**Kick-off: remote control humanoid toy robot**

Sales wants a mid-priced robot for children of eight and up. It should roll across the floor while its legs seem to step, lift its arms, fire soft discs from one forearm and darts from the other, speak and light up. We expect to sell 100,000 a year. Cost matters a great deal, but it mustn't feel like a cheap toy.

We are a toy maker with our own plastics shop and assembly lines. Tools with moving sections are slow and costly for us, so keep them rare. Line staff have screwdrivers and simple jigs, and there is no soldering on the final line.

What it must do:
- Stand within 410 mm high, 320 mm wide and 180 mm deep with its arms down, and weigh at most 1.3 kg.
- Roll at 0.2 m/s or more on hard indoor floors, and start and stop without falling over.
- Raise either arm on its own, from hanging to at least 155 degrees, within 2.5 s. The arm stays where it stops.
- Fire at least two discs and five darts before reloading, one at a time, each under 0.08 J.
- Survive a child: a 70 N upward pull on its carrying handle, a 20 N backward push on a hanging hand, and 20 N sideways on a foot. An arm turned by force mustn't break its drive.
- Pass the toy safety tests of its markets.

What it must fit:
- Our 4.8 V, 600 mAh rechargeable pack, 50.6 x 29 x 29 mm. It should give half an hour of play.
- Our USB charging lead (7 V, 150 mA, 3.5 x 1.35 mm plug), with the pack left in place.
- Our 38 kHz infrared handset, used from in front of the robot.

## Design

**Rolling that looks like walking**

A biped that really walks has to bring its weight over one foot at each step. With legs 106 mm apart that is a 53 mm shift, which means powered hips and ankles and some sense of balance. A mid-priced toy can't carry that. One motor cranking two shuffling feet is cheap but can't steer. So I put a motor and two driven rollers in each boot and leave the legs passive. If one boot runs ahead of the other, the robot strides; if both run alike, it glides. To turn, I expect the stride to reach its stop first and the body to follow.

The legs need three things to look right. A thigh and a rear link, both 75 mm between pivots, form a parallelogram that keeps the boot level. A rocker in the pelvis joins the two hips, so one leg goes forward as the other goes back and the torso stays between them. Stops at 15 degrees limit each knee to 75 x sin 15 = 19 mm either way.

The tyres are 25 mm across. A 12-tooth pinion, three 4:1 steps and a last mesh of 48 to 30 teeth give 4 x 4 x 4 x 30/48 = 40 to 1. At 1200 degrees a second, 8000 rpm at a motor that reaches about 10,000 unloaded on 4.8 V, the tyre covers 3.33 x 78.5 mm = 0.26 m/s. A small 130-size motor gives about 0.8 mN m at its best point, so a boot has 0.8 x 40 x 0.66 = 21 mN m, and the two boots push with 2 x 0.02 / 0.0125 = 3.2 N. Reaching speed in 0.5 s takes 1.1 kg x 0.52 = 0.6 N. If rolling drag is a tenth of the weight, that adds 1.1 N, so there is enough.

Tipping is closer. The rear axle is only 18 mm behind the hips, and its tyre already ends just over 1 mm from the heel screw's post. With the weight about 200 mm up, a 0.52 m/s2 start moves the load back by 200 x 0.52 / 9.81 = 11 mm. The controller therefore ramps every start and stop over 0.5 s, and skids 1 mm off the floor at toe and heel catch a rocking robot.

The sideways push sizes the hip. 20 N on the boot, 187 mm below the hip, is 3.7 N m. A single bearing in the thin pelvis wall would let the leg wobble, so the hip sleeve also has a spindle that runs in a rib 22 mm further in. Each bearing then takes 3.7 / 0.022 = 170 N, and the spindle's root, 13 mm outside and 7.6 inside, sees about 16 MPa. Even trebled by the sharp corner there, it stays below acetal's yield of about 60 MPa. The boot's two wires run through the bore.

**Arms that get wrenched**

One motor for both arms would be cheaper, but they must lift separately, so there are two trains in one gearbox in the chest. A plain gear train could let an arm sink when the current stops. I use a single-start worm, a 25-tooth wheel and two 4:1 steps: 400 to 1, and it should hold without a brake.

I estimate an arm at 110 g. Even with all of that at the wrist, 111 mm out, it needs 0.11 x 9.81 x 0.111 = 0.12 N m. The motor's best point gives 0.8 mN m x 400 x 0.39 = 0.125 N m at about 120 degrees a second. It has 3 mN m at stall, so at the brief's 62 degrees a second, 0.41 of its free speed, it gives 3 x 0.59 x 400 x 0.39 = 0.28 N m.

A worm that can't be driven back would break when a child turns the arm. Between the last gear and its hub sit four sprung fingers whose teeth ride out at about 0.3 N m, an estimate to be tested. The motor can stall at more than that, so the clutch also slips when the arm reaches its stop. The controller reads the current and needs no limit switches.

The clutch can't resist the 20 N push on a hanging hand. At 131 mm below the shoulder that is 2.6 N m. A lug on the arm's flange meets a rib in the torso at a mean radius of 18.9 mm, with 140 N. The lug is 10 mm wide and 3.4 thick, so its root bends at 140 x 2.85 / 57 = 7 MPa, where ABS yields at about 40. The elbows are fixed and keyed; a driven elbow would add a motor that nobody asked for.

**Two launchers**

For the darts, the child does the work. Pushing one home compresses a spring to about 6 N, and a sprung claw drops into the dart's neck. A gear motor turns a cam that lifts the six claws in turn. Cocking six springs by motor would need far more mechanism. The spring (0.4 mm wire, 3.5 outside, nine coils) works from 1.6 to 5.9 N over 4.5 mm: 0.017 J.

Foam discs are too soft to latch, so their motor does cock the spring. A crank pin draws a striker back by 6 mm and slips off, and the striker knocks out the lowest of three discs. Its spring has 26 coils of 0.3 mm wire and rises from 1.7 to 2.6 N, which stores 13 mJ. The crank needs at most 2.6 N x 6 mm = 0.016 N m of its rated 0.03. A small switch on each launcher stops the motor after one shot.

**Shells, wires and the line**

At 100,000 a year nearly everything plastic is injection moulded. Each section of a limb, the torso and each gearbox split into two halves on a flat seam. Bosses, ribs and half-bores all draw square to that seam, so the tools open straight; the worm's blind bore is the one that needs a slide. Shells are ABS with walls of 1.5 to 1.8 mm and mostly 1 to 1.5 degrees of draft. Gears, sleeves and catches are acetal, which runs dry and springs well. The dome, lenses and trims are polycarbonate. Tyres are nitrile rubber, and discs are cut from foam strip.

Motors, switches, pins, battery, speaker and receiver are bought. The 28 mm speaker sits in the torso back, and lamps light the dome and the elbows; how loud and bright they are is to be tested. The receiver stands behind a dark lens in the brow and looks forward, 10 degrees above level.

Leads are soldered to motors and lamps in advance. Arm looms are laid into open seams, and boot leads go through the hip sleeves before the thighs close. Legs, gearbox and arms are laid into the torso front. The main board is screwed to the gearbox's back, so every lead that plugs into it is fitted while the torso lies open. Then the torso back, link rod, pelvis cover and backpack close it. The pack lies under a cover with three captive M2 screws in brass inserts, because that joint is reopened. With the power switch off, its third leg connects the charging jack, so the robot can't play while it charges.

**Against the brief**

- Size: met. 364 mm high of 410, about 274 wide of 320 with darts loaded, about 150 deep of 180.
- Mass: estimated at 1.1 kg; to be weighed.
- Speed: 0.26 m/s by calculation against 0.2, met. Tipping is to be tested; the backpack's weight eats into the 18 mm behind the hips. A start takes 11 of them, so the centre of mass, still to be worked out, may lie 7 mm behind at most, or the ramps must be longer.
- Arms: 175 degrees in about 1.5 s against 155 in 2.5 s, met by calculation; the right arm must be worked out again once larger discs make it heavier. Holding is to be tested: the worm's lead angle is 5.7 degrees, so it locks by itself only if its greased friction stays above about 0.1. If it slips, the worm must be thicker.
- Shots: three discs and six darts for the two and five asked, stored energy at most 0.017 J of 0.08. Met by calculation; how reliably they fire is to be tested.
- Child's loads: the lug and hip spindle hold by calculation. The 70 N pull passes through six 2.2 mm screws in the backpack and three 2.6 mm ones into the torso; that path, the ribs that stop the lugs, the elbows, the knees, the hips' screws and ribs, and the clutch are to be worked out and tested.
- Play time: 600 mAh at an estimated 1 A is 0.6 h on paper; to be tested.
- Pack and charging lead: both fit, in a bay of 51 x 29.4 mm and a 3.5 x 1.35 mm jack. At 150 mA, a quarter of its capacity an hour, a full pack left on the lead can overheat and vent. So a timer on the switch board ends each charge after 5 h, when 750 mAh have gone in, and a thermistor against the pack ends it at 50 degrees C, at some cost per robot. Plugging in a full pack again starts another 5 h, which only the thermistor cuts short. Overcharging is still to be tested, and the cut-off lowered if the pack gets too hot. Handset: to be tested. Its signal is weak from behind, as the head is fixed.
- Toy safety: missed by the discs; the rest is to be tested. A 20 mm disc fits the small-parts cylinder, so before release the discs must grow past its bore of 31.7 mm. At 33 mm the striker's outer rail would stand 21.5 mm from the middle, outside the hump's 20.3, and the disc's rear edge would come 6.5 mm nearer the crank. Magazine, tray, striker and right forearm therefore have to be laid out anew, which the model doesn't have yet. The darts are 67 mm long, because a 59 mm one would be 6 mm short of the cylinder's longest slant of 65 mm and could slip in. All this needs a test house's answer before tools are cut.
- Cost: not costed. 77 screws are a lot of labour; once that is costed, Sales must say whether shells that open for repair are worth it.
- Tools and line: met, with one slide and no soldering at final assembly, except that jigs for the 23 cemented joints and the press fits have yet to be designed and tried.

design.py (build123d, millimetres) builds the pieces and their assembly, and ends with product, the parts list, where each made piece names the folder of its shop programs. Its other words: bodies: what moves as one, the first standing still; joins: how the copies of a body hold; joints: a tree, each at 0 in the pose drawn; flexible: thin and springy; stops: copies that meet at the end of a range; loops: pins that close a linkage; couples: gears, screws, belts and cables; followers: pushed along until they touch; plucks: bent aside at the tip; rolls: how it runs on the floor; springs: their two ends; cables: drawn only; order: each copy with the way it comes from, and how far; show: about six seconds of the product at work; along: threaded on before the wire is fixed; beside: lies by the product; bends: pressed aside as the other moves; yearly: how many are made in a year; spec: the ratings, loads, sizes and flows of such a product; drives: what moves each axis; tools: tool points with their payload. Part 1 of 4:

FILE: design.py
"""Spaceman: a remote-controlled biped toy that rolls, steps, lifts its arms and fires discs and darts."""

import math
from functools import cache
from itertools import accumulate

from build123d import *


# ---------------------------------------------------------------- skeleton
SHOULDER_Z = 296
HIP_Z = 199
KNEE_Z = 124
LEG_X = 53  # seam of thigh and boot
LINK_BACK, LINK_DOWN = 19, 3  # the rear link's pivots, from hip and knee
HIP_SWING = 15
ARM_LIFT = 175
ARM_X = 66  # where the upper arm's line leaves the shoulder axis
ARM_SPLAY = 19
UPPER_ARM = 57
LEFT_BEND, RIGHT_BEND = 19, 32  # fixed elbows
FOREARM_SPLAY = 15.5
LEFT_FOREARM, RIGHT_FOREARM = 58, 64  # elbow to wrist ring

# ---------------------------------------------------------------- moulding
WALL = 1.8
RIB = 1.3
DRAFT = 1.5
PIN_DRAFT = 0.6  # bosses, ribs and cores
PLAY = 0.25  # running fits, on the diameter
PIN_PLAY = 0.16  # running fits on steel pins
PRESS = 0.06  # press fits, on the diameter
CEMENT = 0.03  # between cemented faces
LEAD_IN = 0.3  # at the mouth of a bore
SPIGOT = 1.2  # a screw boss enters its mate so far
SEAT = 3.2  # from the seam to under a shell screw's head
# tapping screws: diameter, length, head, head height, pilot hole
BIG = (2.6, 8, 4.9, 2.1, 2.1)
SMALL = (2.2, 6.5, 4.2, 1.8, 1.8)
LONG = (SMALL[0], 9.5, *SMALL[2:])
MODULE = 0.5
BACKLASH = 0.12
SHIFT = 0.3  # pinions are shifted out and wheels in

UP = (Align.CENTER, Align.CENTER, Align.MIN)
DOWN = (Align.CENTER, Align.CENTER, Align.MAX)


def tan(angle):
    return math.tan(math.radians(angle))


def polar(radius, angle, centre=(0, 0)):
    return centre[0] + radius * math.cos(math.radians(angle)), centre[1] + radius * math.sin(math.radians(angle))


def heading(a, b):
    return math.degrees(math.atan2(b[1] - a[1], b[0] - a[0]))


def flipped(points):
    return [(-p[0], *p[1:]) for p in points]


def both(points):
    """A symmetric outline from its right half."""
    return points + flipped([p for p in points[::-1] if p[0]])


def oblong(x0, x1, y0, y1, r=0):
    return [(x0, y0, r), (x1, y0, r), (x1, y1, r), (x0, y1, r)]


# ---------------------------------------------------------------- sculpted forms
# Every half shell lies on its seam, z = 0, and is drawn from the mould along +z.
# It is its skin (what the cavity forms) less its room (what the core forms).
ROUND = [(1, 0), (1, 0.33), (0.866, 0.63), (0.63, 0.866), (0.33, 1), (0, 1)]  # poles of a quarter section, fullness 0
SQUARE = [(1, 0), (1, 0.7), (1, 0.98), (0.98, 1), (0.7, 1), (0, 1)]  # and fullness 1
FAIR = 0.15  # how closely a body follows its rows


def faired(rows, count=160):
    """Close rows on curves that pass through the given ones and never overshoot them."""
    steps = [math.dist(a[:4], b[:4]) for a, b in zip(rows, rows[1:])]
    rates = [[(v - u) / h for u, v in zip(a, b)] for a, b, h in zip(rows, rows[1:], steps)]
    slopes = [rates[0], *([2 * p * q / (p + q) if p * q > 0 else 0 for p, q in zip(a, b)] for a, b in zip(rates, rates[1:])), rates[-1]]
    out = []
    for i in range(count + 1):
        s, k = i * sum(steps) / count, 0
        while k < len(steps) - 1 and s > steps[k]:
            s, k = s - steps[k], k + 1
        t, h = s / steps[k], steps[k]
        out.append([(1 + 2 * t) * (1 - t) ** 2 * a + t * (1 - t) ** 2 * h * p + t * t * (3 - 2 * t) * b + t * t * (t - 1) * h * q
                    for a, b, p, q in zip(rows[k], rows[k + 1], slopes[k], slopes[k + 1])])
    return out


def walled(rows, wall, base):
    """The rows one wall further in; further out if wall is negative."""
    out = []
    for row in rows:
        near = [(r, math.sqrt(wall ** 2 - (r[0] - row[0]) ** 2)) for r in rows if abs(r[0] - row[0]) < abs(wall)]
        low, high, top = (s * min(s * r[i] - d for r, d in near) if wall > 0 else s * max(s * r[i] + d for r, d in near) for i, s in ((1, -1), (2, 1), (3, 1)))
        if rows[0][0] + wall <= row[0] <= rows[-1][0] - wall and high - low > 2.5 and top - base > 2:
            out.append([row[0], low, high, top, row[4]])
    return out


def spans(sections, run, a, b):
    """Cubic spans from section a to section b, each as four sections of poles, that meet without a crease."""
    def handle(k, reach):
        before, after = max(k - 2, 0), min(k + 2, len(run) - 1)
        return [v + (q - p) * reach / (run[after] - run[before]) for v, p, q in zip(sections[k], sections[before], sections[after])]

    def miss(k):
        t = (run[k] - run[a]) / (run[b] - run[a])
        return max(abs((1 - t) ** 3 * p + 3 * t * (1 - t) * ((1 - t) * q + t * r) + t ** 3 * s - v) for p, q, r, s, v in zip(*poles, sections[k]))

    third = (run[b] - run[a]) / 3
    poles = [sections[a], handle(a, third), handle(b, -third), sections[b]]
    worst = max(range(a + 4, b - 3), key=miss, default=None)
    return [poles] if worst is None or miss(worst) < FAIR else spans(sections, run, a, worst) + spans(sections, run, worst, b)


@cache
def body(rows, wall=0, base=0, along="Y"):
    """A smooth half body through rows (station, from, to, height, fullness), standing on z = base. With wall: the room inside it."""
    rows = faired(rows)
    if wall:
        base -= wall > 0
        rows = walled(rows, wall, base)
    run = [0, *accumulate(math.dist(a[:4], b[:4]) for a, b in zip(rows, rows[1:]))]
    middle, reach = (rows[0][0] + rows[-1][0]) / 2, (rows[-1][0] - rows[0][0]) / 2
    sections = []
    for station, low, high, top, full in rows:
        half, lean = (high - low) / 2, tan(DRAFT) * (top - base)
        quarter = [(a + (c - a) * full, b + (d - b) * full) for (a, b), (c, d) in zip(ROUND, SQUARE)]
        poles = [(low + half + side * u * (half - min(lean, half / 2) * v), station - lean * v * (station - middle) / reach, base + (top - base) * v) for side in (1, -1) for u, v in quarter[::side]]
        sections.append([value for x, y, z in poles for value in ((y, x, z) if along == "X" else (x, y, z))])
    quarters = lambda section: [[tuple(section[3 * k:3 * k + 3]) for k in range(first, first + len(ROUND))] for first in (0, len(ROUND))]
    crown = Shell([Face.make_bezier_surface(list(side)) for span in spans(sections, run, 0, len(run) - 1) for side in zip(*map(quarters, span))])
    ends = [Wire([Edge.make_bezier(*side) for side in quarters(section)]) for section in (sections[0], sections[-1])]
    chords = [Edge.make_line(end @ 0, end @ 1) for end in ends]
    rims = [e for e in crown.edges() if abs((e @ 0.5).Z - base) < 1e-4]
    lids = [Face(Wire([*end.edges(), chord])) for end, chord in zip(ends, chords)]
    return Solid(Shell([*crown.faces(), *lids, Face(Wire(rims + chords))])).fix()


def contour(points, inset, level):
    """An outline of corners (x, y, radius), drawn in by inset and laid on level: a height, or a function of x and y."""
    spots = [Vector(p[0], p[1]) for p in points]
    way = math.copysign(1, sum(a.cross(b).Z for a, b in zip(spots, spots[1:] + spots[:1])))
    lift = lambda p: Vector(p.X, p.Y, level(p.X, p.Y) if callable(level) else level)
    corners = []
    for k, point in enumerate(points):
        a, b = (spots[k] - spots[k - 1]).normalized(), (spots[(k + 1) % len(spots)] - spots[k]).normalized()
        tip = spots[k] + Vector(0, 0, way).cross(a + b) * (inset / (1 + a.dot(b)))
        if len(point) > 2 and point[2]:
            radius, half = max(point[2] - inset * math.copysign(1, way * a.cross(b).Z), 0.3), math.acos(a.dot(b)) / 2
            leg = radius * math.tan(half)
            corners.append([tip - a * leg, tip + (b - a).normalized() * (radius / math.cos(half) - radius), tip + b * leg])
        else:
            corners.append([tip])
    edges = []
    for corner, after in zip(corners, corners[1:] + corners[:1]):
        edges += [Edge.make_three_point_arc(*map(lift, corner))] if len(corner) > 1 else []
        edges.append(Edge.make_line(lift(corner[-1]), lift(after[0])))
    return edges


def pad(points, foot, top, bevel=0, wall=0, draft=DRAFT):
    """A drafted block on an outline, with a bevel round its top. With wall: the room inside it."""
    at = lambda level, drop: (lambda x, y: level(x, y) - drop) if callable(level) else level - drop
    high = max(abs((top(*p[:2]) if callable(top) else top) - (foot(*p[:2]) if callable(foot) else foot)) for p in points)
    lean = high * tan(draft)
    rings = [contour(points, wall, at(foot, wall > 0))]
    if bevel:
        rings.append(contour(points, wall + lean, at(top, bevel + wall * 0.4)))
    rings.append(contour(points, wall + lean + (max(bevel - wall * 0.6, 0.1) if bevel else 0), at(top, wall)))
    faces = [Face(Wire(rings[0])), Face(Wire(rings[-1]))]
    for a, b in (pair for low, up in zip(rings, rings[1:]) for pair in zip(low, up)):
        flat = a.geom_type == GeomType.LINE and abs((a % 0).cross(b @ 0 - a @ 0).normalized().dot(b @ 1 - a @ 0)) < 1e-7
        faces.append(Face(Wire.make_polygon([a @ 0, a @ 1, b @ 1, b @ 0])) if flat else Face.make_surface_from_curves(a, b))
    return Solid(Shell(faces)).fix()


def rib(points, top, foot=-2):
    """A rib or block that hangs from the inside of a shell down to foot, and thickens toward the wall."""
    return pad(points, foot, top, draft=-PIN_DRAFT)


def post(at, d, z0, z1, draft=PIN_DRAFT):
    """A cone that is d across at z0 and widens toward z1; it narrows if draft is negative."""
    plane = Plane((*at, z0), x_dir=(0.8, 0.6, 0), z_dir=(0, 0, z1 - z0))
    return Solid.make_cone(d / 2, d / 2 + abs(z1 - z0) * tan(draft), abs(z1 - z0), plane) if draft else Solid.make_cylinder(d / 2, abs(z1 - z0), plane)


def turned(profile, origin=(0, 0, 0), axis=(0, 0, 1), seam=(0, 0, -1)):
    """A round body from (radius, distance) points along an axis."""
    plane = Plane(origin, x_dir=seam if abs(Vector(axis).normalized().Z) < 0.01 else None, z_dir=axis)
    points = [(0, profile[0][1])] * bool(profile[0][0]) + list(profile) + [(0, profile[-1][1])] * bool(profile[-1][0])
    return Solid.revolve(Face(Wire.make_polygon([plane.from_local_coords((r, 0, h)) for r, h in points])), 360, Axis(origin, axis))


def bore(at, d, start, end, along="X"):
    """A cylinder whose axis lies in the seam, at that y (or x), from start to end."""
    return turned([(d / 2, start), (d / 2, end)], *(((0, at, 0), (1, 0, 0)) if along == "X" else ((at, 0, 0), (0, 1, 0))))


def led_in(d, z0, z1, at=(0, 0), blind=False):
    """A bore along z with a lead-in at z0, and one at z1 unless it is blind."""
    far = [(d / 2, z1)] if blind else [(d / 2, z1 - LEAD_IN), (d / 2 + LEAD_IN, z1)]
    return turned([(d / 2 + LEAD_IN, z0), (d / 2, z0 + LEAD_IN), *far], (*at, 0))


def beyond(level, side=1, size=400):
    """All that lies above a level, or below it."""
    plane = Plane((0, 0, level(0, 0)), z_dir=(level(0, 0) - level(1, 0), level(0, 0) - level(0, 1), 1)) if callable(level) else Plane.XY.offset(level)
    return plane * Solid.make_box(4 * size, 4 * size, size, Plane((-2 * size, -2 * size, min(side, 0) * size)))


def height(form, x, y):
    """How high a form stands over a point of the seam."""
    return max(point.Z for point, _ in form.find_intersection_points(Axis((x, y, 0), (0, 0, 1))))


def tangent(form, points, rise):
    """A flat level that stands rise above a form, under an outline."""
    x, y = (sum(p[i] for p in points) / len(points) for i in (0, 1))
    z = height(form, x, y)
    dx, dy = height(form, x + 0.5, y) - height(form, x - 0.5, y), height(form, x, y + 0.5) - height(form, x, y - 0.5)
    return lambda u, v: z + rise * math.hypot(1, dx, dy) + dx * (u - x) + dy * (v - y)


def plate(form, points, rise, bevel=0.4, sunk=3):
    """A small flat-topped detail on a curved form."""
    top = tangent(form, points, rise)
    return pad(points, lambda x, y: top(x, y) - rise - sunk, top, bevel, draft=3)


def relief(points, form, foot=-1):
    """What lies inside an outline of a form that is a little larger than the shell: a raised panel."""
    return (pad(points, foot, form.bounding_box(optimal=False).max.Z + 1, draft=0.8) & form).solids()


def mirrored(shapes):
    """The shapes, and their mirror images on the other side of x = 0."""
    return [*shapes, *(shape.mirror(Plane.YZ) for shape in shapes)]


@cache
def hollowed(skin, room):
    with BuildPart() as half:
        add(skin)
        add(room, mode=Mode.SUBTRACT)
    return half.part


def shell(skin, room, turn=None):
    """A half shell; mirrored in the plane turn, it is the other hand."""
    with BuildPart() as half:
        add(hollowed(skin, room))
        if turn:
            mirror(about=turn, mode=Mode.REPLACE)
    return half.part


# ---------------------------------------------------------------- screw bosses
# The half with the pilot holes has spigots; the other half has the wells for the heads.
def spigots(sites, screw=BIG):
    return [post(at, 2 * screw[0] - 0.4, -SPIGOT, 1, 0) for at in sites]


def posts(sites, top, screw=BIG):
    return [post(at, 2 * screw[0] - 0.2, -2, top, 0.5) for at in sites]


def pilots(sites, form, screw=BIG, foot=-SPIGOT):
    """Pilot holes, cored up to the wall."""
    reach = lambda at: min(min(height(form, *polar(1.2, a, at)) for a in (0, 90, 180, 270)) - 2.2, foot + 10.5 * screw[4])
    return [post(at, screw[4], foot - 1, reach(at), -0.5) for at in sites]


def gussets(at, ways, reach, top, foot):
    """Ribs that tie a screw's post to the walls, so that it takes the shear between two shells."""
    return [Pos(*at) * Rot(0, 0, way) * rib(oblong(1.5, reach, -RIB / 2, RIB / 2), top, foot) for way in ways]


def tubes(sites, top, screw=BIG):
    return [post(at, screw[2] + 2.7, -2, top) for at in sites]


def wells(sites, top, screw=BIG, seat=SEAT):
    return [post(at, screw[2] + 0.4, seat, top) for at in sites]


def sockets(sites, screw=BIG):
    wide, clear = screw[0] - 0.08, screw[0] / 2 + 0.1
    return [turned([(wide + 0.3, -1), (wide + 0.3, 0), (wide, 0.3), (wide, SPIGOT), (clear, SPIGOT), (clear, SEAT + 0.5)], (*at, 0)) for at in sites]


def teeth(count, shift, turn=0):
    """The outline of an involute gear, with a tooth on the line at turn."""
    pitch, base = MODULE * count / 2, MODULE * count / 2 * math.cos(math.radians(20))
    root, tip = pitch + MODULE * (shift - 1.25), pitch + MODULE * (shift + 0.95)
    involute = lambda angle: math.tan(angle) - angle
    half = lambda r: math.degrees((MODULE * (math.pi / 2 + 2 * shift * tan(20)) - BACKLASH / 2) / (2 * pitch) + involute(math.radians(20)) - involute(math.acos(min(base / r, 1))))
    flank = [(r, half(r)) for r in (root, (root + tip) / 2, tip)]
    edges = []
    for k in range(count):
        angle = turn + 360 * k / count
        rise, fall = [polar(r, angle - a) for r, a in flank], [polar(r, angle + a) for r, a in flank[::-1]]
        edges += [Edge.make_three_point_arc(*rise), Edge.make_line(rise[-1], fall[0]), Edge.make_three_point_arc(*fall), Edge.make_line(fall[-1], polar(root, angle + 360 / count - flank[0][1]))]
    return Face(Wire(edges))


def meshed(driver, driver_turn, driver_teeth, wheel, wheel_teeth):
    """How far a wheel is turned so that its teeth lie between those of its driver."""
    line = heading(driver, wheel)
    return line + 180 + 180 / wheel_teeth + (line - driver_turn) * driver_teeth / wheel_teeth


# ---------------------------------------------------------------- boot: x runs to the heel, y up, z away from the seam
SOLE = ((-76, 3.5, 26, 2.5, 0.5), (-73.5, 2.6, 26.5, 11, 0.8), (-66, 2.2, 27, 20.5, 0.9), (-54, 2, 26.5, 27, 0.9), (-38, 2, 24.5, 29, 0.9), (-14, 2, 18, 29, 0.9),
        (10, 2, 18, 28.6, 0.9), (26, 2, 19, 25, 0.9), (36, 2.4, 19.5, 17, 0.9), (40.5, 2.8, 19.5, 9, 0.8), (42, 3.5, 19, 2.5, 0.5))
TOE = ((13, -72, -8, 26, 0.15), (27, -72.5, -10, 26, 0.15), (37, -69.5, -12, 24.5, 0.12), (46, -63, -16, 20, 0.05), (53, -53, -22, 12.5, 0), (56, -44, -30, 4, 0))
SHIN = ((14, -50, 12, 23, 0.1), (38, -50, 12, 23.3, 0.1), (56, -41, 12, 23.3, 0.1), (75, -33, 13, 22.3, 0.15), (97, -30, 14, 21.5, 0.25), (120.5, -30.5, 16, 21, 0.4))
FLANK = ((12, -31, 29, 27, 0.67), (35, -29, 28, 27.6, 0.67), (60, -24.2, 26, 27.8, 0.67), (88, -19.5, 24, 26.5, 0.65), (106, -14, 21, 24, 0.6), (117, -9, 12, 22, 0.5))
CALF = ((12, -4, 39, 19.5, 0.4), (34, -4, 35.5, 18, 0.4), (60, -4, 33.5, 18.5, 0.4), (92, -4, 31.5, 19, 0.45), (110, -4, 29.5, 18, 0.6), (121.5, -4, 27.5, 15, 0.7))
JET = ((49, 24, 33, 5, 0), (54, 22, 36.5, 10.5, 0.2), (62, 20, 42.5, 12.5, 0.4), (70, 20, 43.5, 12.3, 0.3), (80, 20, 39, 10.5, 0.1), (89, 24, 31, 5, 0))
SWELL = ((14, -13, 13, 34, 0.3), (45, -12, 12, 35.5, 0.2), (68, -10.5, 10.5, 37, 0), (86, -8.5, 8.5, 34, 0), (99, -4, 4, 27.5, 0))
RAM = ((10, -8, 8, 42.5, 0.35), (50, -7.8, 7.8, 42.3, 0.35), (54, -6.5, 6.5, 41, 0.3))
RAM_FOOT = ((3.2, -8, 8, 44, 0.3), (5.5, -11, 11, 47.5, 0.3), (13, -11.3, 11.3, 48, 0.3), (19, -9, 9, 44.5, 0.3), (21, -7, 7, 41, 0.3))
RAM_COLLAR = ((38, -9.4, 9.4, 44.6, 0.5), (44, -9.7, 9.7, 45, 0.5), (49.5, -9.4, 9.4, 44.6, 0.5))
RAM_TIP = ((51, -5.4, 5.4, 40, 0.2), (61, -5, 5, 39.6, 0.1), (67, -3.2, 3.2, 37.6, 0), (69.5, -1.4, 1.4, 34, 0))
TOE_BUMP = ((3.4, -54, -46, 28, 0), (7, -56, -44, 31, 0), (13, -55.6, -44.4, 31, 0), (19, -52.5, -47.5, 27, 0))
SKIDS = [(-68.5, 1), (35.5, 1)]
TOE_BADGE = oblong(-76.7, -74.4, 19, 24)
BAND_RIVET = (-20.5, 107)
EAR_D, EAR_IN, EAR_OUT = 21, 19.3, 27.5
KNEE_PIN = 8.4  # the boss that the thigh turns on
TRIM_Y, TRIM_Z, TRIM_TILT = 42.6, 69, 5
BOOT_SCREWS = [(-66.5, 13), (35.6, 11), (12, 60), (-27, 61)]
KNEE = (0, KNEE_Z)
LINK_LOW = (LINK_BACK, KNEE_Z - LINK_DOWN)
LINK_W = 9
LINK_PIN, LINK_PIN_L, LINK_ROD = 4, 20, 6

# the drive in each boot
TYRE_D, TYRE_W, RIM_D = 25, 10, 19
DRIVE_Y, WHEELBASE = -14, 64
PINION, WHEEL, ROLLER_TEETH = 12, 48, 30
STAGE = MODULE * (PINION + WHEEL) / 2
LAST_STAGE = MODULE * (WHEEL + ROLLER_TEETH) / 2
GEAR_PIN, AXLE, AXLE_L = 2, 3, 36
FACE, PINION_L, PINION_W = 2.5, 5, 4.5
SHAFT_OUT, SHAFT_STOP = 9, 0.9  # a 130 motor's shaft, and the floor of the bore that it is pressed home on
ROLLERS = [(DRIVE_Y + s * WHEELBASE / 2, TYRE_D / 2) for s in (-1, 1)]
IDLER_OUT = 14.3
IDLER_Z = TYRE_D / 2 + math.sqrt(LAST_STAGE ** 2 - (WHEELBASE / 2 - IDLER_OUT) ** 2)
IDLERS = [(DRIVE_Y + s * IDLER_OUT, IDLER_Z) for s in (-1, 1)]
SECOND_GEAR = (DRIVE_Y, IDLER_Z + math.sqrt(STAGE ** 2 - IDLER_OUT ** 2))
FIRST_GEAR = polar(STAGE, 80, SECOND_GEAR)
DRIVE_MOTOR = polar(STAGE, 80, FIRST_GEAR)
FIRST_AT, SECOND_AT, IDLER_AT, MOTOR_AT = 17, 13, 9, 9.5  # their faces, from the seam
CASE_LOW, CASE_HIGH, COVER_LOW, COVER_HIGH = 11.5, 20.5, 7.5, 17.1
CASE_WALL = 1.5
DRIVE_SCREWS = [(DRIVE_Y - 28, 29.3), (DRIVE_Y + 28, 29.3), (DRIVE_MOTOR[0], DRIVE_MOTOR[1] + 12.3)]
CASE_BASE = [(DRIVE_Y + x, y, r) for x, y, r in both([(42.5, 5.5, 0), (42.5, 25, 3), (33, 35.8, 5), (14, 38, 0)])]
CASE_TOWER = [(DRIVE_Y + x, y, r) for x, y, r in ((-15.2, 9.5, 6), (15.2, 9.5, 6), (18.5, 42, 0), (18.5, 64, 4), (9, 72.5, 4), (1, 72.5, 4), (-8, 64, 4), (-13.5, 44, 0), (-15.2, 30, 0))]
GEAR_PIN_L, PIN_IN = 16, 2.6
DRIVE_PINS = [(FIRST_GEAR, FIRST_AT, FACE + PINION_L), (SECOND_GEAR, SECOND_AT, FACE + PINION_L), *((at, IDLER_AT, FACE) for at in IDLERS)]  # where, the gear's outer face, its length
MOTOR_D, MOTOR_FLATS, MOTOR_L, MOTOR_BOSS, MOTOR_SHAFT = 20.1, 15.1, 25, 6.1, 2  # 130 motor
MOTOR_SEAT, SEAT_DRAFT = MOTOR_FLATS / 2 + 0.05, 0.52  # from its axis to the ribs that hold it in mesh
TRIM_D, TRIM_NECK = 13, 7


@cache
def boot_bulk(wall):
    """What both halves have alike; with wall, its room."""
    with BuildPart() as bulk:
        add(body(SOLE, wall, 0, "X"))
        for rows in (TOE, SHIN, FLANK, CALF, JET):
            add(body(rows, wall))
        if not wall:
            add([body(TOE_BUMP, 0, 22), *relief([(-40, 97), (-19, 99), (-15, 108), (-14, 120), (-40, 120)], body(SHIN, -0.9)),  # knee band
                 *relief(oblong(-40, -24, 83, 95.5), body(SHIN, -0.6) & beyond(lambda x, y: 4 + (y - 83) * 0.4, -1))])  # shin badge
            add(relief(oblong(10, 45, 107, 121), body(CALF, -0.6)) + relief(oblong(10, 45, 13, 33), body(CALF, -0.6)))  # the calf's cap and heel band
            add(relief([(-80, 28), (-60, 27.6), (-24, 25), (-35, 45), (-80, 48)], body(TOE, -1)))  # toe cap
            add(relief([(-19.5, 83), (-27, 79), (-34, 56), (-37, 47), (-24, 55)], body(SHIN, -1.6)))  # vent
            add([*(plate(body(SHIN), [(x, y), (x - 4.5, y - 2), (x - 5.2, y - 5), (x - 0.7, y - 3)], 2.1, 0.2) for x, y in ((-22.4, 73), (-24.4, 65))),
                 plate(body(SHIN), [polar(2.2, a, BAND_RIVET) for a in range(0, 360, 45)], 1.6, 0.4, 0.6)])
    return bulk.part


@cache
def boot_form(outer):
    rams = [(SWELL, 19), (RAM, 22), (RAM_FOOT, 20)] * outer
    with BuildPart() as skin:
        add(boot_bulk(0))
        for rows, base in rams:
            add(body(rows, 0, base))
        if outer:
            add([body(RAM_COLLAR, 0, 27), body(RAM_TIP, 0, 29), pad(oblong(-2.6, 2.6, 22, 35, 2), 41, 42.9, 0.3)])
        add([pad(TOE_BADGE, 0, 7, 0.3), *(pad(oblong(x - 3.5, x + 3.5, y, y + 2.4, 0.8), 0, 4.5) for x, y in SKIDS)])
        add(turned([(EAR_D / 2, 0), (EAR_D / 2 - 0.6, EAR_OUT - 3), (7.5, EAR_OUT - 0.8), (5.6, EAR_OUT - 0.8), (5.2, EAR_OUT)], (*KNEE, 0)))
        add(pad(oblong(LINK_BACK - 5, LINK_BACK + 5, 112, LINK_LOW[1] + 4.5, 4), 0, 14))
        add(trim_seat(), mode=Mode.SUBTRACT)
        form = skin.part
        if outer:
            add(spigots(BOOT_SCREWS + [KNEE]))
            add(post(KNEE, 5.6, EAR_OUT - 4, EAR_OUT + 1, 3), mode=Mode.SUBTRACT)
        else:
            add(wells(BOOT_SCREWS + [KNEE], 35), mode=Mode.SUBTRACT)
    with BuildPart() as room:
        add(boot_bulk(WALL))
        for rows, base in rams:
            add(body(rows, WALL, base))
        add(pad([(-27.6, 112), (25, 112), (25, 140), (-27.6, 140)], -1, 12.6, draft=0.6))  # the mouth for thigh and link
        add(pad(oblong(-13, 13, 113, 140, 6), -1, EAR_IN, draft=0.6))
        add(post(KNEE, EAR_D - 2 * WALL - 1.4, EAR_IN - 1, EAR_OUT - 3.6, -3))
        add([pad(oblong(x - 10.5, x + 10.5, -3, 8), -1, TYRE_W / 2 + 0.8) for x, _ in ROLLERS])
        add(post(KNEE, KNEE_PIN - 0.4, -2, 30, 0.5), mode=Mode.SUBTRACT)
        add(rib(oblong(LINK_BACK - 3.7, LINK_BACK + 3.7, LINK_LOW[1] - 3.7, LINK_LOW[1] + 3.7, 3.5), 20, LINK_W / 2 + 0.3), mode=Mode.SUBTRACT)
        add([post(at, AXLE + 2.8, CASE_LOW + 0.1, 30) for at in ROLLERS], mode=Mode.SUBTRACT)
        add(posts(BOOT_SCREWS, 35) if outer else tubes(BOOT_SCREWS, 35), mode=Mode.SUBTRACT)
        add(pilots(BOOT_SCREWS + [KNEE], form) if outer else sockets(BOOT_SCREWS + [KNEE]))
        add([post(at, AXLE + 0.15, 0, AXLE_L / 2 + 0.2, 0) for at in ROLLERS] + [post(LINK_LOW, LINK_PIN + 0.1, 0, LINK_PIN_L / 2 + 0.2, 0)])
        add(turned([(TRIM_NECK / 2 + 0.1, -6), (TRIM_NECK / 2 + 0.1, 2)], (TRIM_Y, TRIM_Z, 0), (*polar(1, -TRIM_TILT), 0)))
    return skin.part, room.part


def trim_seat():
    """The flat on the calf that the round trim lies on."""
    return Pos(TRIM_Y, TRIM_Z) * Rot(0, 0, -TRIM_TILT) * pad(oblong(0, 8, -14, 14), -1, 20, draft=-0.7)


def make_left_boot_outer():
    return shell(*boot_form(True))


def make_left_boot_inner():
    return shell(*boot_form(False), turn=Plane.XY)


def make_right_boot_outer():
    return shell(*boot_form(True), turn=Plane.XY)


def make_right_boot_inner():
    return shell(*boot_form(False))


def make_round_trim():
    """The turbine on each calf and elbow."""
    with BuildPart() as trim:
        add(turned([(TRIM_NECK / 2, -2.5), (TRIM_NECK / 2, 0), (TRIM_D / 2, 0), (TRIM_D / 2 - 0.2, 2.4), (TRIM_D / 2 - 1.2, 2.4), (TRIM_D / 2 - 1.4, 1.4), (1.6, 1.4), (1.2, 2.6)]))
        add(post((0, 0), TRIM_NECK - 2.6, -3, -0.2, -2), mode=Mode.SUBTRACT)
        with BuildSketch(Plane.XY.offset(1.2)):
            with PolarLocations(3.7, 12):
                Rectangle(3.6, 0.6)
        extrude(amount=0.7)
    return trim.part


def motor_pocket(at, top):
    """The room for a 130 motor that stands along z. It fits the motor at top, and opens toward the seam."""
    mouth = MOTOR_SEAT + (top + 1) * tan(SEAT_DRAFT)
    with BuildPart() as pocket:
        add(post(at, MOTOR_D + 0.2, top, -1))
        add(pad(oblong(at[0] - 15, at[0] + 15, at[1] - mouth, at[1] + mouth), -1, top + 0.5, draft=SEAT_DRAFT), mode=Mode.INTERSECT)
    return pocket.part


def motor_end(at, top):
    """Holes for a 130 motor's rear bearing and terminals."""
    return [post(at, MOTOR_BOSS + 0.15, top - 1, top + 3, 0), *(post((at[0] + s * MOTOR_D * 0.33, at[1]), 3.4, top - 1, top + 3, 0) for s in (-1, 1))]


@cache
def drive_form(case):
    low, high = (CASE_LOW, CASE_HIGH) if case else (COVER_LOW, COVER_HIGH)
    x, y = DRIVE_MOTOR
    with BuildPart() as skin:
        add([pad(CASE_BASE, 0, low, draft=1), pad(CASE_TOWER, 0, high, 3.8 * case, draft=1)])
        form = skin.part
        if case:
            add([post(at, 5.4, 8, IDLER_AT + PIN_IN + 1.4, -1) for at in IDLERS] + spigots(DRIVE_SCREWS, SMALL) + [post(DRIVE_MOTOR, 12, high - 4, high + SHAFT_STOP, -1)])
        else:
            add([post(at, 4.2, long - face + 0.2, 1, 1.2) for at, face, long in DRIVE_PINS])
            add([post(at, AXLE + 2.8, low - 1, CASE_LOW, -1) for at in ROLLERS])
            add(wells(DRIVE_SCREWS, 25, SMALL), mode=Mode.SUBTRACT)
    with BuildPart() as room:
        add([pad(CASE_BASE, 0, low, wall=CASE_WALL, draft=1), pad(CASE_TOWER, 0, high, 3.8 * case, CASE_WALL, 1)])
        add([post(at, TYRE_D + 1.6, -1, TYRE_W / 2 + 0.4, -1) for at in ROLLERS])
        add([pad(oblong(at[0] - 8.6, at[0] + 8.6, 0, 12), -1, low - CASE_WALL) for at in ROLLERS])
        add([rib(oblong(x - 20, x + 20, y - 0.7, y + 0.7), 25), rib(oblong(x - 0.7, x + 0.7, y, y + 13), 25), rib(oblong(x - 1.8, x + 1.8, y + 13, y + 20), 25)], mode=Mode.SUBTRACT)
        if case:
            add([motor_pocket(DRIVE_MOTOR, MOTOR_AT + 0.1), post(DRIVE_MOTOR, 9, 0, high + SHAFT_STOP - CASE_WALL, -1)])
            add([post(at, 4, face + 0.2, 25) for at, face, _ in DRIVE_PINS] + [post(at, 6, IDLER_AT + 0.5, 15) for at in ROLLERS] + posts(DRIVE_SCREWS, 25, SMALL), mode=Mode.SUBTRACT)
            add([post(at, GEAR_PIN + 0.04, 0, face + PIN_IN + 0.1, 0) for at, face, _ in DRIVE_PINS] + pilots(DRIVE_SCREWS, form, SMALL))
        else:
            add(rib(oblong(x - 7, x + 7, y - 9.2, y - 7), 25), mode=Mode.SUBTRACT)
            add([motor_pocket(DRIVE_MOTOR, high - CASE_WALL), *motor_end(DRIVE_MOTOR, high - CASE_WALL)])
            add([post(at, 4.7, -2, 25, 1.2) for at, _, _ in DRIVE_PINS] + [post(at, 6, TYRE_W / 2 + 0.2, 15, 1.5) for at in ROLLERS] + tubes(DRIVE_SCREWS, 25, SMALL), mode=Mode.SUBTRACT)
            add([post(at, GEAR_PIN + 0.02, GEAR_PIN_L - face - PIN_IN + 0.1, -12, 0.6) for at, face, _ in DRIVE_PINS] + sockets(DRIVE_SCREWS, SMALL))
        add([post(at, AXLE + 0.06, CASE_LOW + 0.5, 0, 1) for at in ROLLERS])
    return skin.part, room.part


def make_drive_case():
    return shell(*drive_form(True))


def make_drive_cover():
    return shell(*drive_form(False), turn=Plane.XY)


def make_pinion():
    with BuildPart() as gear:
        extrude(teeth(PINION, SHIFT), PINION_W + SHAFT_STOP, dir=(0, 0, 1))
        add(led_in(MOTOR_SHAFT - PRESS, 0, PINION_W, blind=True), mode=Mode.SUBTRACT)  # pressed home on the motor's knurled shaft
    return gear.part


def make_compound_gear():
    with BuildPart() as gear:
        extrude(teeth(WHEEL, -SHIFT), FACE, dir=(0, 0, 1))
        extrude(teeth(PINION, SHIFT), FACE + PINION_L, dir=(0, 0, 1))
        add(led_in(GEAR_PIN + PIN_PLAY, 0, FACE + PINION_L), mode=Mode.SUBTRACT)
    return gear.part


def make_idler():
    with BuildPart() as gear:
        extrude(teeth(WHEEL, -SHIFT), FACE, dir=(0, 0, 1))
        add(led_in(GEAR_PIN + PIN_PLAY, 0, FACE), mode=Mode.SUBTRACT)
    return gear.part


def make_roller():
    """The tyre's rim and its gear, in one."""
    with BuildPart() as roller:
        add(turned([(RIM_D / 2 - 0.4, -TYRE_W / 2), (RIM_D / 2 + 0.02, 0.6 - TYRE_W / 2), (RIM_D / 2 + 0.11, TYRE_W / 2)]))
        extrude(Pos(0, 0, TYRE_W / 2) * teeth(ROLLER_TEETH, SHIFT), IDLER_AT + 0.3 - TYRE_W / 2, dir=(0, 0, 1))
        with BuildSketch(Plane.XZ):
            Polygon((3, -6), (7.8, -6), (7.6, 3.2), (5.2, 3.2), (5, 7.3), (3.3, 7.3), align=None)
        revolve(axis=Axis.Z, mode=Mode.SUBTRACT)
        add([post((0, 0), AXLE + PIN_PLAY, TYRE_W / 2, -TYRE_W, 0.55), led_in(AXLE + PIN_PLAY, TYRE_W / 2 - 1, IDLER_AT + 0.3) & beyond(TYRE_W / 2)], mode=Mode.SUBTRACT)
    return roller.part


def make_tyre():
    with BuildPart() as tyre:
        Cylinder(TYRE_D / 2, TYRE_W)
        fillet(tyre.edges().filter_by(GeomType.CIRCLE), 1)
        Cylinder(RIM_D / 2 - 0.2, TYRE_W, mode=Mode.SUBTRACT)  # stretched over the rim
    return tyre.part


# ---------------------------------------------------------------- thigh, in the boot's axes
HIP = (0, HIP_Z)
LINK_HIGH = (LINK_BACK, HIP_Z - LINK_DOWN)
HIP_D, HIP_FACE = 26, 20.5
THIGH = ((130, -31.5, 12, 17.5, 0.75), (150, -35, 14, 18.3, 0.7), (176, -34, 14, 19, 0.65), (188, -30, 12, 19.3, 0.65), (200, -23.5, 9, 19.4, 0.7), (209, -12, 3, 19.4, 0.8))
THIGH_BAND = ((131, -32.6, -20, 6, 0.9), (150, -36.1, -20, 6, 0.9), (176, -35.1, -20, 6, 0.9), (188, -31.2, -15, 6, 0.9), (200, -24.9, -10, 6, 0.9), (210, -12.8, -2, 6, 0.9))
HAM_OUTER = ((134, -6, 16, 14, 0.7), (141, -6, 26, 17, 0.7), (152, -6, 28, 18, 0.7), (174, -6, 27.5, 17, 0.7), (181, -6, 23, 13, 0.7))
HAM_INNER = ((134, -6, 16, 16, 0.7), (141, -6, 26, 21, 0.7), (152, -6, 28, 24, 0.7), (174, -6, 27.5, 25.3, 0.7), (181, -6, 23, 25, 0.7))
TONGUE = [(-23.5, 138), (-25.3, 124, 20), (-22.5, 113.5), (2, 114.5, 6), (8.5, 120, 6), (8.5, 138)]
TONGUE_H = 11.7
KNEE_PAD, KNEE_RIB = oblong(-38.5, -28, 133.5, 154), oblong(-40, -30, 142, 155)
POUCHES = [[(-17, 158), (18, 158), (18, 169), (-14, 169)], [(-14, 140.5), (18, 140.5), (18, 156.8), (-18, 156.8), (-18, 147)]]
THIGH_SCREWS = [(6, 175), (-25, 152)]
PANEL = [(-27, 137), (-21.5, 137), (-15, 158, 8), (-4, 171, 4), (10, 174, 2), (10, 196), (-20, 199, 6), (-29, 178, 30)]
PANEL_T, CAP_H = 1.6, 13.6
PANEL_PEGS = [(-21, 166), (0, HIP_Z)]
SLEEVE_D, SLEEVE_L, SLEEVE_FLANGE, SLEEVE_WIRE = 19, 6, 21.8, 7.6  # the bore passes the boot lead's plug
SLEEVE_IN, SLEEVE_FLOOR, SLEEVE_KEY, SLEEVE_DRAFT = 12, 2.4, 3, 0.8  # its socket in the thigh
SLEEVE_SCREWS = [polar(6.4, a) for a in (90, 270)]
SPINDLE_D, SPINDLE_END, SPINDLE_RIB = 12.6, 6.5, (7.5, 9.7)  # the hip's inner bearing, 22 from the outer one
FORK_T, FORK_W, FORK_STOP, ROCKER_UP, ROCKER_BALL = 2, 14, 13.8, 15, 5
PELVIS_X = LEG_X - HIP_FACE - 0.4
COVER_X = 17.5  # half the pelvis cover's width
LINK_T, LINK_EYE, ROD_EYE, ROD_L = 5, 8.2, 10.2, 2 * LEG_X + LINK_W
ROD_WAIST, ROD_WAIST_W = 5, 1.6  # a rib of the pelvis cover drops into it
SPACER_D, SPACER_X = 10, COVER_X + 0.1
SPACER_L = LEG_X - LINK_W / 2 - SPACER_X - PLAY
SPACER_PILOT, SPACER_IN, SADDLE_X = 8.6, 6, 30


def flank(x, y):
    """The flat on the thigh's outer side."""
    return 7.4 + (212 - y) * 0.12


def sleeve_socket():
    """The thigh's deep seat for the hip sleeve, with two keys on its floor."""
    floor, mouth = HIP_FACE - SLEEVE_IN, SLEEVE_D / 2 + 0.1
    with BuildPart() as socket:
        add(turned([(mouth - SLEEVE_IN * tan(SLEEVE_DRAFT), floor), (mouth, HIP_FACE - 0.4), (mouth + 0.4, HIP_FACE), (mouth + 0.4, HIP_FACE + 1)], (*HIP, 0)))
        add(mirrored([pad(oblong(6.8, 11, HIP_Z - SLEEVE_KEY / 2, HIP_Z + SLEEVE_KEY / 2), floor - 1, floor + SLEEVE_KEY - 0.3, draft=PIN_DRAFT)]), mode=Mode.SUBTRACT)
    return socket.part


@cache
def thigh_form(outer):
    ham = HAM_OUTER if outer else HAM_INNER
    with BuildPart() as skin:
        add([body(THIGH), body(ham)])
        add(body(THIGH_BAND))
        add(post(HIP, HIP_D, 0, HIP_FACE, -1))
        add([pad(KNEE_PAD, 0, 8, 0.6), pad(KNEE_RIB, 0, 4.6, 0.5), pad(oblong(-37, -27, 138, 146), 0, 12, 0.5)])  # knee pad
        add(pad(TONGUE, 0, TONGUE_H, 2))
        if outer:
            add(beyond(flank), mode=Mode.SUBTRACT)
        else:
            add([pad(outline, 14, 32, 2) for outline in POUCHES])
        add(post(KNEE, KNEE_PIN + 4.6, 8, EAR_IN - 0.3, -1))
        form = skin.part
        if outer:
            add(spigots(THIGH_SCREWS))
        else:
            add([*wells(THIGH_SCREWS, 35), sleeve_socket()], mode=Mode.SUBTRACT)
    with BuildPart() as room:
        add([body(THIGH, WALL), body(ham, WALL)])
        add(post(HIP, HIP_D - 2 * WALL, -1, HIP_FACE - WALL, -1))
        add([pad(TONGUE, 0, TONGUE_H, 2, WALL), pad(KNEE_PAD, 0, 8, 0.6, WALL)])
        if outer:
            add(beyond(lambda x, y: flank(x, y) - WALL), mode=Mode.SUBTRACT)
        else:
            add([pad(outline, 14, 32, 2, WALL) for outline in POUCHES])
        add(pad(oblong(LINK_BACK - 4.4, LINK_BACK + 4, 128, 186), -1, LINK_W / 2 + 0.4))  # the link's way
        add(pad(oblong(-18, -9, 110, 120), -1, 3))  # the lead's way
        add([post(KNEE, KNEE_PIN + 3.8, -2, 25), rib(oblong(4, 9, KNEE_Z - 4, KNEE_Z + 4), 25), *(posts(THIGH_SCREWS, 35) if outer else tubes(THIGH_SCREWS, 35))], mode=Mode.SUBTRACT)
        add([post(KNEE, KNEE_PIN + 0.6, -1, 25, -0.5), *(pilots(THIGH_SCREWS, form) if outer else sockets(THIGH_SCREWS))])
        if outer:
            add([post(at, 3.1, 5, 25, 0) for at in PANEL_PEGS])
        else:
            add(post(HIP, SLEEVE_D + 2 * WALL, HIP_FACE - SLEEVE_IN - SLEEVE_FLOOR, 25), mode=Mode.SUBTRACT)
            add([post(HIP, SLEEVE_WIRE, 3, 12, 0), *(post((x, HIP_Z + y), SMALL[0] + 0.2, 3, 12, 0) for x, y in SLEEVE_SCREWS)])
    return skin.part, room.part


def make_left_thigh_outer():
    return shell(*thigh_form(True))


def make_left_thigh_inner():
    return shell(*thigh_form(False), turn=Plane.XY)


def make_right_thigh_outer():
    return shell(*thigh_form(True), turn=Plane.XY)


def make_right_thigh_inner():
    return shell(*thigh_form(False))


@cache
def thigh_panel():
    under = lambda x, y: flank(x, y) + CEMENT
    with BuildPart() as panel:
        add(pad(PANEL, lambda x, y: under(x, y) - 1, lambda x, y: under(x, y) + PANEL_T, 0.6, draft=3))
        add(turned([(HIP_D / 2 - 0.3, 6), (HIP_D / 2 - 0.5, CAP_H - 1.2), (HIP_D / 2 - 2, CAP_H), (8, CAP_H), (7.6, CAP_H - 0.5), (6.6, CAP_H - 0.5), (6.2, CAP_H)], (*HIP, 0)))
        add(beyond(under, -1), mode=Mode.SUBTRACT)
        add([post(at, 3, under(*at) - 3, under(*at) + 0.5, 0.5) for at in PANEL_PEGS])
    return panel.part


def make_left_thigh_panel():
    return thigh_panel()


def make_right_thigh_panel():
    return mirror(thigh_panel(), Plane.XY)


def make_leg_link():
    """It hangs from its origin."""
    length = HIP_Z - KNEE_Z
    with BuildPart() as link:
        with BuildSketch():
            Rectangle(LINK_T, length, align=(Align.CENTER, Align.MAX))
            Circle(ROD_EYE / 2)
            with Locations((0, -length)):
                Circle(LINK_EYE / 2)
        extrude(amount=LINK_W / 2, both=True, taper=1)
        add([led_in(d + PIN_PLAY, -LINK_W / 2, LINK_W / 2, (0, y)) for d, y in ((LINK_ROD, 0), (LINK_PIN, -length))], mode=Mode.SUBTRACT)
    return link.part


def make_link_spacer():
    """It fills the rod between the pelvis and a link; its pilot, below z = 0, lies under the pelvis cover."""
    seat, flare = LINK_ROD / 2 + 0.05, tan(0.55)
    with BuildPart() as spacer:
        add([post((0, 0), SPACER_D, 0, SPACER_L, -0.55), post((0, 0), SPACER_PILOT, 0, -SPACER_IN, -0.55)])
        add(turned([(seat + LEAD_IN, -SPACER_IN), (seat + SPACER_IN * flare, LEAD_IN - SPACER_IN), (seat, 0), (seat + SPACER_L * flare, SPACER_L - LEAD_IN), (seat + SPACER_L * flare + LEAD_IN, SPACER_L)]), mode=Mode.SUBTRACT)
    return spacer.part


def make_hip_sleeve():
    """Below z = 0 it is keyed and screwed into the thigh. Above, it turns in the pelvis's wall and, by its spindle, in a rib near the middle."""
    radius, end, web, flange = SLEEVE_D / 2, LEG_X - HIP_FACE - SPINDLE_END, SLEEVE_L - 2.4, SLEEVE_L - FORK_T - 0.9
    tip, root = radius - SLEEVE_IN * tan(SLEEVE_DRAFT), radius + flange * tan(SLEEVE_DRAFT)
    with BuildPart() as hollow:
        add(post((0, 0), SLEEVE_D - 4.6, web, -SLEEVE_IN, SLEEVE_DRAFT))
        add([post((x * 1.05, y * 1.05), 5, -SLEEVE_IN, web, SLEEVE_DRAFT) for x, y in SLEEVE_SCREWS], mode=Mode.SUBTRACT)
    with BuildPart() as sleeve:
        add(turned([(tip - 0.4, -SLEEVE_IN), (tip, 0.4 - SLEEVE_IN), (root, flange), (SLEEVE_FLANGE / 2 - 0.05, flange), (SLEEVE_FLANGE / 2, SLEEVE_L),
                    (SPINDLE_D / 2 + 0.2, SLEEVE_L), (SPINDLE_D / 2, end - 3.3), (SPINDLE_D / 2, end - 0.5), (SPINDLE_D / 2 - 0.5, end)]))
        with BuildSketch(Plane.XY.offset(SLEEVE_L - FORK_T)):
            Polygon(*both([(FORK_W / 2, 0), (FORK_W / 2, ROCKER_UP + 1.5), (FORK_W / 2 - 2, ROCKER_UP + 3.5)]), align=None)
            with Locations((0, ROCKER_UP + 2)):
                SlotOverall(10, ROCKER_BALL + PLAY, rotation=90, mode=Mode.SUBTRACT)
        extrude(amount=FORK_T)
        add(hollow.part, mode=Mode.SUBTRACT)
        add([turned([(SLEEVE_WIRE / 2, 0), (SLEEVE_WIRE / 2, SLEEVE_L), (SLEEVE_WIRE / 2 + 0.22, end)]), *(post(at, SMALL[4], -SLEEVE_IN, web - 0.5, -0.5) for at in SLEEVE_SCREWS)], mode=Mode.SUBTRACT)
        add(mirrored([pad(oblong(6, 11, -SLEEVE_KEY / 2 - 0.05, SLEEVE_KEY / 2 + 0.05), -SLEEVE_IN, SLEEVE_KEY - SLEEVE_IN, draft=PIN_DRAFT)]), mode=Mode.SUBTRACT)
    return sleeve.part


ROCKER_X = LEG_X - HIP_FACE - SLEEVE_L + FORK_T / 2
ROCKER_SWING = math.degrees(math.asin(ROCKER_UP * tan(HIP_SWING) / ROCKER_X))
ROCKER_PIN, ROCKER_HUB, ROCKER_HALF, ROCKER_T, ROCKER_DEEP = 3.8, 3.5, 6.3, 3.6, 11.2

def make_hip_rocker():
    """It swings about y, and sends one leg forward as the other goes back."""
    with BuildPart() as rocker:
        with BuildSketch():
            Rectangle(2 * ROCKER_X - 2, ROCKER_T)
            Circle(ROCKER_HUB)
        extrude(amount=ROCKER_DEEP / 2, both=True, taper=0.6)
        with BuildSketch(Plane.XZ):
            edge = [(4, ROCKER_DEEP / 2), (ROCKER_X - 10, 3.5), (ROCKER_X - 1.4, 1.55)]
            Polygon(*both([(x, -z) for x, z in edge] + edge[::-1]), align=None)
        extrude(amount=ROCKER_HALF, both=True, mode=Mode.INTERSECT)
        add([turned([(1.3, -3.6), (2, -1.7), (2.3, -1), (ROCKER_BALL / 2, 0), (2.3, 1), (1.6, 1.7)], (s * ROCKER_X, 0, 0), (s, 0, 0)) for s in (-1, 1)])
        add(bore(0, ROCKER_PIN, -ROCKER_HALF, ROCKER_HALF, "Y"))
        add([post((0, 0), 3, 0, s * ROCKER_DEEP, 0.6) for s in (-1, 1)], mode=Mode.SUBTRACT)
    return rocker.part


# ---------------------------------------------------------------- torso: x to the robot's left, y up, z away from the seam
def centred(rows):
    """Rows (station, half width, height, fullness) of a symmetric body."""
    return tuple((station, -half, half, top, full) for station, half, top, full in rows)


CHEST = centred(((235, 36, 28, 0.3), (247, 44, 38.3, 0.27), (260, 48, 43.8, 0.22), (275, 48.5, 49.5, 0.15), (287, 48.5, 57, 0.12), (296, 48, 61, 0.12), (305, 47, 61, 0.17), (316, 45, 60, 0.3),
                 (328, 40.5, 50, 0.45), (338, 35, 40, 0.6), (345.5, 30, 36, 0.6)))
BACK = tuple((*row[:3], top, full) for row, top, full in zip(CHEST, (23, 29, 33, 35, 36, 36, 36, 36, 36, 36, 36), (0.3, 0.35, 0.45, 0.5, 0.55, 0.55, 0.6, 0.7, 0.85, 0.9, 0.9)))
BACK_FLAT = 33
WING = centred(((236.5, 39, 26, 0.3), (247, 47.5, 31, 0.3), (260, 50.5, 30, 0.2), (268, 49.5, 24, 0.1), (274, 45, 16, 0)))
WAIST = centred(((204, 31.5, 22, 0.7), (211.5, 31.9, 23.6, 0.66), (218, 33, 24.4, 0.63), (242, 33.5, 26, 0.55)))
SHIELD = centred(((236, 7.5, 50, 0.5), (241, 12.5, 54, 0.5), (252, 16.5, 58.6, 0.6), (264, 19, 60.5, 0.6), (275, 16, 60.2, 0.3), (286, 10.5, 58.5, 0), (291.5, 5.5, 56, 0)))
BELLY = centred(((218, 14, 39, 0.5), (228, 16, 40, 0.4), (244, 19, 44, 0.3)))
BELT = both([(17, 203.5), (30, 211), (30, 221.3)])
BELT_FORM = centred(((198, 33, 42, 0.05), (212, 34.5, 43.5, 0.05), (226, 34.5, 43.5, 0.05)))
CROTCH = centred(((181.5, 12.5, 37, 0.8), (190, 14.5, 40.5, 0.75), (212, 18, 42.5, 0.6)))
PELVIS = centred(((182, 26, 14, 0.7), (187, 27, 20, 0.7), (213, 27, 21.5, 0.7)))
BUCKLE = both([(4, 199), (4.2, 208), (9, 214), (17, 214.5), (19, 220.5), (5, 220.5), (3.4, 217.5)])
POUCH = oblong(23, 38, 213.5, 229.5)
RIB_PLATE = [(16, 258.6), (27, 256), (39.5, 256.5), (44, 262), (44.4, 271), (37.6, 277.4), (24, 269.6), (16, 269)]
HEX_PLATE = [(13.5, 288), (21, 294.5), (28.5, 292), (29.2, 284.4), (20.2, 281), (14.5, 277)]
POD = [(17.6, 275.4), (23.6, 272), (32.5, 276.2), (39.5, 282), (43, 293), (41, 303.5), (36, 300.5), (30.5, 292), (30.5, 283.4), (21.4, 280.2)]
POD_RISE, POD_PEGS = 2.8, [(26, 277.2), (36, 289)]
POD_LENS = [(18.8, 275.6), (23.6, 273), (32, 277.2), (33.4, 280.6), (30, 282), (21.8, 279.2)]
POD_LENS_LINE = [(22, 276), (30.4, 279.6)]
POD_LENS_L, POD_LENS_W = 13.5, 3.8
HOSES = [[(34.8, 273.6), (33.6, 269.6), (31, 265.8), (27, 263), (22.5, 261.5), (18, 261)], [(30, 251), (25.5, 252), (21, 253.7), (16.5, 255.5)]]
BUTTON_Z, BUTTON_D, BUTTON_FACE, BUTTON_RIM = 258, 20, 58.6, 1.2
BUTTON_LIP = 3.2  # from the shield's face to the button's flange
BUTTON_BOARD, BUTTON_POSTS = 45.6, [(0, BUTTON_Z + s * 14.5) for s in (-1, 1)]
DOME_R, DOME_TILT, DOME_OUT, DOME_Z = 38.5, 42, 27, 318
DOME_T, DOME_FLANGE, DECK_T, LIP = 1.4, 39.6, 1.6, 2
DECK_UNDER = LIP + DOME_T + DECK_T + 0.15
DECK = Plane((0, DOME_Z, DOME_OUT), x_dir=(1, 0, 0), z_dir=(0, *polar(1, DOME_TILT)))
COLLAR_D, COLLAR_FLANGE, COLLAR_X, COLLAR_WALL = 28, 32, 38.6, 4  # the arm's journal
LUG_W, LUG_T, LUG_IN, LUG_OUT = 10, 3.4, 16.2, 21.5  # the lug on the arm's flange that ends its swing
TORSO_SCREWS = [(s * x, y) for x, y in ((33.5, 247), (41.5, 273), (20.5, 188.5)) for s in (-1, 1)]
GEARBOX_EARS, GEARBOX_H = [(s * 29.7, -24) for s in (-1, 1)], 14.6
MAIN_BOARD, MAIN_POSTS = 19.4, [(s * 22.5, y) for s in (-1, 1) for y in (262, 306)]  # on the gearbox's back
PACK_SCREWS = [(-22, 322), (22, 322), (0, 262)]
SPEAKER_Z, SPEAKER_D, SPEAKER_T, SPEAKER_SEAT = 236.5, 28, 5, BACK_FLAT - WALL - 0.4
SPINE_H = 38
GRILLE = [((k - (count - 1) / 2) * 3.8, 2.8 + 3.3 * row) for row, count in enumerate((6, 5, 4)) for k in range(count)]
COVER_SCREW, COVER_TOP = (0, 190), 211.4
BOARD_T = 1.6


def deck(under=0):
    """The level of the collar's face, or one that lies so far under it."""
    return lambda x, y: DOME_OUT - (y - DOME_Z) / tan(DOME_TILT) - under / math.sin(math.radians(DOME_TILT))


def torso_common(main, wall):
    """What front and back have alike; with wall, its room."""
    pouches = mirrored([pad(POUCH, 0, 15, 0.8, wall)])
    barrel = bore(HIP_Z, HIP_D - 2 * wall, wall * 1.3 - PELVIS_X, PELVIS_X - wall * 1.3) & beyond(-bool(wall))
    return [[body(main, wall), body(WAIST, wall)], [body(WING, wall)], [barrel, *pouches]]


def rod_bed(wall=0):
    """The link rod and its spacers' pilots, on the pelvis cover's seam; with wall, what surrounds them."""
    pilot = SPACER_X - SPACER_IN - 0.1 - wall
    return [bore(LINK_HIGH[1], LINK_ROD + 0.06 + 2 * wall, -pilot, pilot), *mirrored([bore(LINK_HIGH[1], SPACER_PILOT + 0.06 + 2 * wall, pilot, COVER_X + 1.5)])]


def torso_seats(front):
    """Ribs that carry the arms and the rocker and stop the lugs and forks, and their bores."""
    short = 0 if front else 180 - ARM_LIFT
    lug_stop = SHOULDER_Z + LUG_IN * tan(short) - LUG_W / 2 / math.cos(math.radians(short)) - 0.03
    fork_stop = FORK_STOP * tan(HIP_SWING) + FORK_W / 2 / math.cos(math.radians(HIP_SWING)) + 0.03
    ribs = mirrored([rib(oblong(COLLAR_X + COLLAR_WALL + 0.3, 50, SHOULDER_Z - 17, SHOULDER_Z + 15.5), 45), rib(oblong(25.5, 34, HIP_Z + FORK_STOP - 2.4, HIP_Z + FORK_STOP), 50, fork_stop)])
    sides = lambda z, lean, spread: Wire(contour(oblong(COLLAR_X - 0.4 - spread, 50, lug_stop - 3 - spread, lug_stop + lean), 0, z))
    deep = 45 - LUG_IN
    ribs += mirrored([Solid.make_loft([sides(LUG_IN, 0, 0), sides(45, deep * tan(short + 0.5), deep * tan(PIN_DRAFT))], True)])  # its face lies flat on the lug
    ribs += mirrored([rib(oblong(*SPINDLE_RIB, 180, HIP_Z + 9), 50)])
    ribs += [rib(oblong(-3.5, 3.5, *sorted(HIP_Z + ROCKER_UP + s * (ROCKER_HUB + y) for y in (0.3, 0.3 + WALL))), 60) for s in (-1, 1)]
    bores = mirrored([bore(SHOULDER_Z, COLLAR_D + PLAY, COLLAR_X, 55), bore(HIP_Z, SLEEVE_D + PLAY, 25, 33.5), bore(HIP_Z, SPINDLE_D + PLAY, 6, 11), pad(oblong(25.9, 29.1, HIP_Z + 5, HIP_Z + 9), -1, 9.9)])
    return ribs, bores + [bore(0, ROCKER_PIN + PLAY, HIP_Z + ROCKER_UP - 7, HIP_Z + ROCKER_UP + 7, "Y")]


def hose(points, *ends):
    """A ribbed hose on the chest."""
    beads = [*ends]
    for a, b in zip(points, points[1:]):
        way = heading(a, b)
        beads.append(plate(body(CHEST), [polar(1.8, way + s, polar(n, way, p)) for p, n, s in ((a, -0.5, -90), (b, 0.5, -90), (b, 0.5, 90), (a, -0.5, 90))], 2.3, 0.9, 1.3))
    return list(beads[0].fuse(*beads[1:]).solids())


@cache
def torso_front_form():
    opening = turned([(DOME_R + 0.25, -LIP - 1), (DOME_R + 0.25, 1)], DECK.origin, DECK.z_dir)
    upper, lower = opening.split(Plane((0, DOME_Z, 0), z_dir=(0, 1, 0)), Keep.BOTH)
    ears = [(x, SHOULDER_Z + y) for x, y in GEARBOX_EARS]
    with BuildPart() as skin:
        for forms in torso_common(CHEST, 0):
            add(forms)
        for form in (body(PELVIS), body(BELLY), body(CROTCH), body(SHIELD, 0, 26), relief(BELT, body(BELT_FORM))):
            add(form)
        add(relief(BUCKLE, body(BELT_FORM, -1.2)))
        add(mirrored(relief([(14, 236.5), (37, 235.8), (39, 239), (15, 246.5)], body(CHEST, -0.8)) + relief(HEX_PLATE, body(CHEST, -2))))
        add(mirrored(relief(RIB_PLATE, body(CHEST, -0.7))))
        add(mirrored(hose(HOSES[0]) + hose(HOSES[1], plate(body(CHEST), [polar(3.3, a, (33, 250.5)) for a in range(0, 360, 45)], 2.6, 1.2, 1.5))))
        add(mirrored([pad(oblong(30, 38.8, 215, 228), 0, 7, 0.4)]))
        add(relief(both([(4.5, 271), (11, 283), (4, 290)]), body(SHIELD, -0.6, 26)))
        add([plate(body(BELLY), oblong(-2.6, 2.6, 222.5, 231, 2.3), 0.7), pad(oblong(-3.6, 3.6, 183, 198), 33, lambda x, y: 39 + (y - 183) * 0.24, 0.4)])
        add([beyond(deck()), post((0, BUTTON_Z), BUTTON_D + 2.4, BUTTON_FACE, 70, 20)], mode=Mode.SUBTRACT)
        add([upper, *mirrored(pod_pegs(0.15))], mode=Mode.SUBTRACT)
        form = skin.part
        add(spigots(TORSO_SCREWS))
    with BuildPart() as room:
        for forms in torso_common(CHEST, WALL):
            add(forms)
        for hollow in (body(PELVIS, WALL), body(BELLY, WALL), body(CROTCH, WALL), body(SHIELD, WALL, 26), relief(both([(16.3, 205.3), (28.2, 212), (28.2, 219.5)]), body(BELT_FORM, WALL), -2)):
            add(hollow)
        add([beyond(deck(LIP)), post((0, BUTTON_Z), BUTTON_D + 6, BUTTON_FACE - BUTTON_LIP, 70)], mode=Mode.SUBTRACT)
        add(lower)
        ribs, bores = torso_seats(True)
        ribs += mirrored(gussets(TORSO_SCREWS[3], (0, 70), 8, 45, 0.6) + gussets(TORSO_SCREWS[1], (0,), 15, 45, 0.6))
        add(ribs + posts(TORSO_SCREWS, 50) + [post(at, 5.2, GEARBOX_H, 50) for at in ears] + [post(at, 4.2, BUTTON_BOARD, 62) for at in BUTTON_POSTS], mode=Mode.SUBTRACT)
        add(bores + pilots(TORSO_SCREWS, form) + pilots(ears, form, BIG, GEARBOX_H) + pilots(BUTTON_POSTS, form, SMALL, BUTTON_BOARD))
        add([post((0, BUTTON_Z), BUTTON_D + 0.5, 50, 65, 0), post((0, BUTTON_Z), BUTTON_D + 3.4, 48, BUTTON_FACE - BUTTON_LIP, -1)])
    return skin.part, room.part
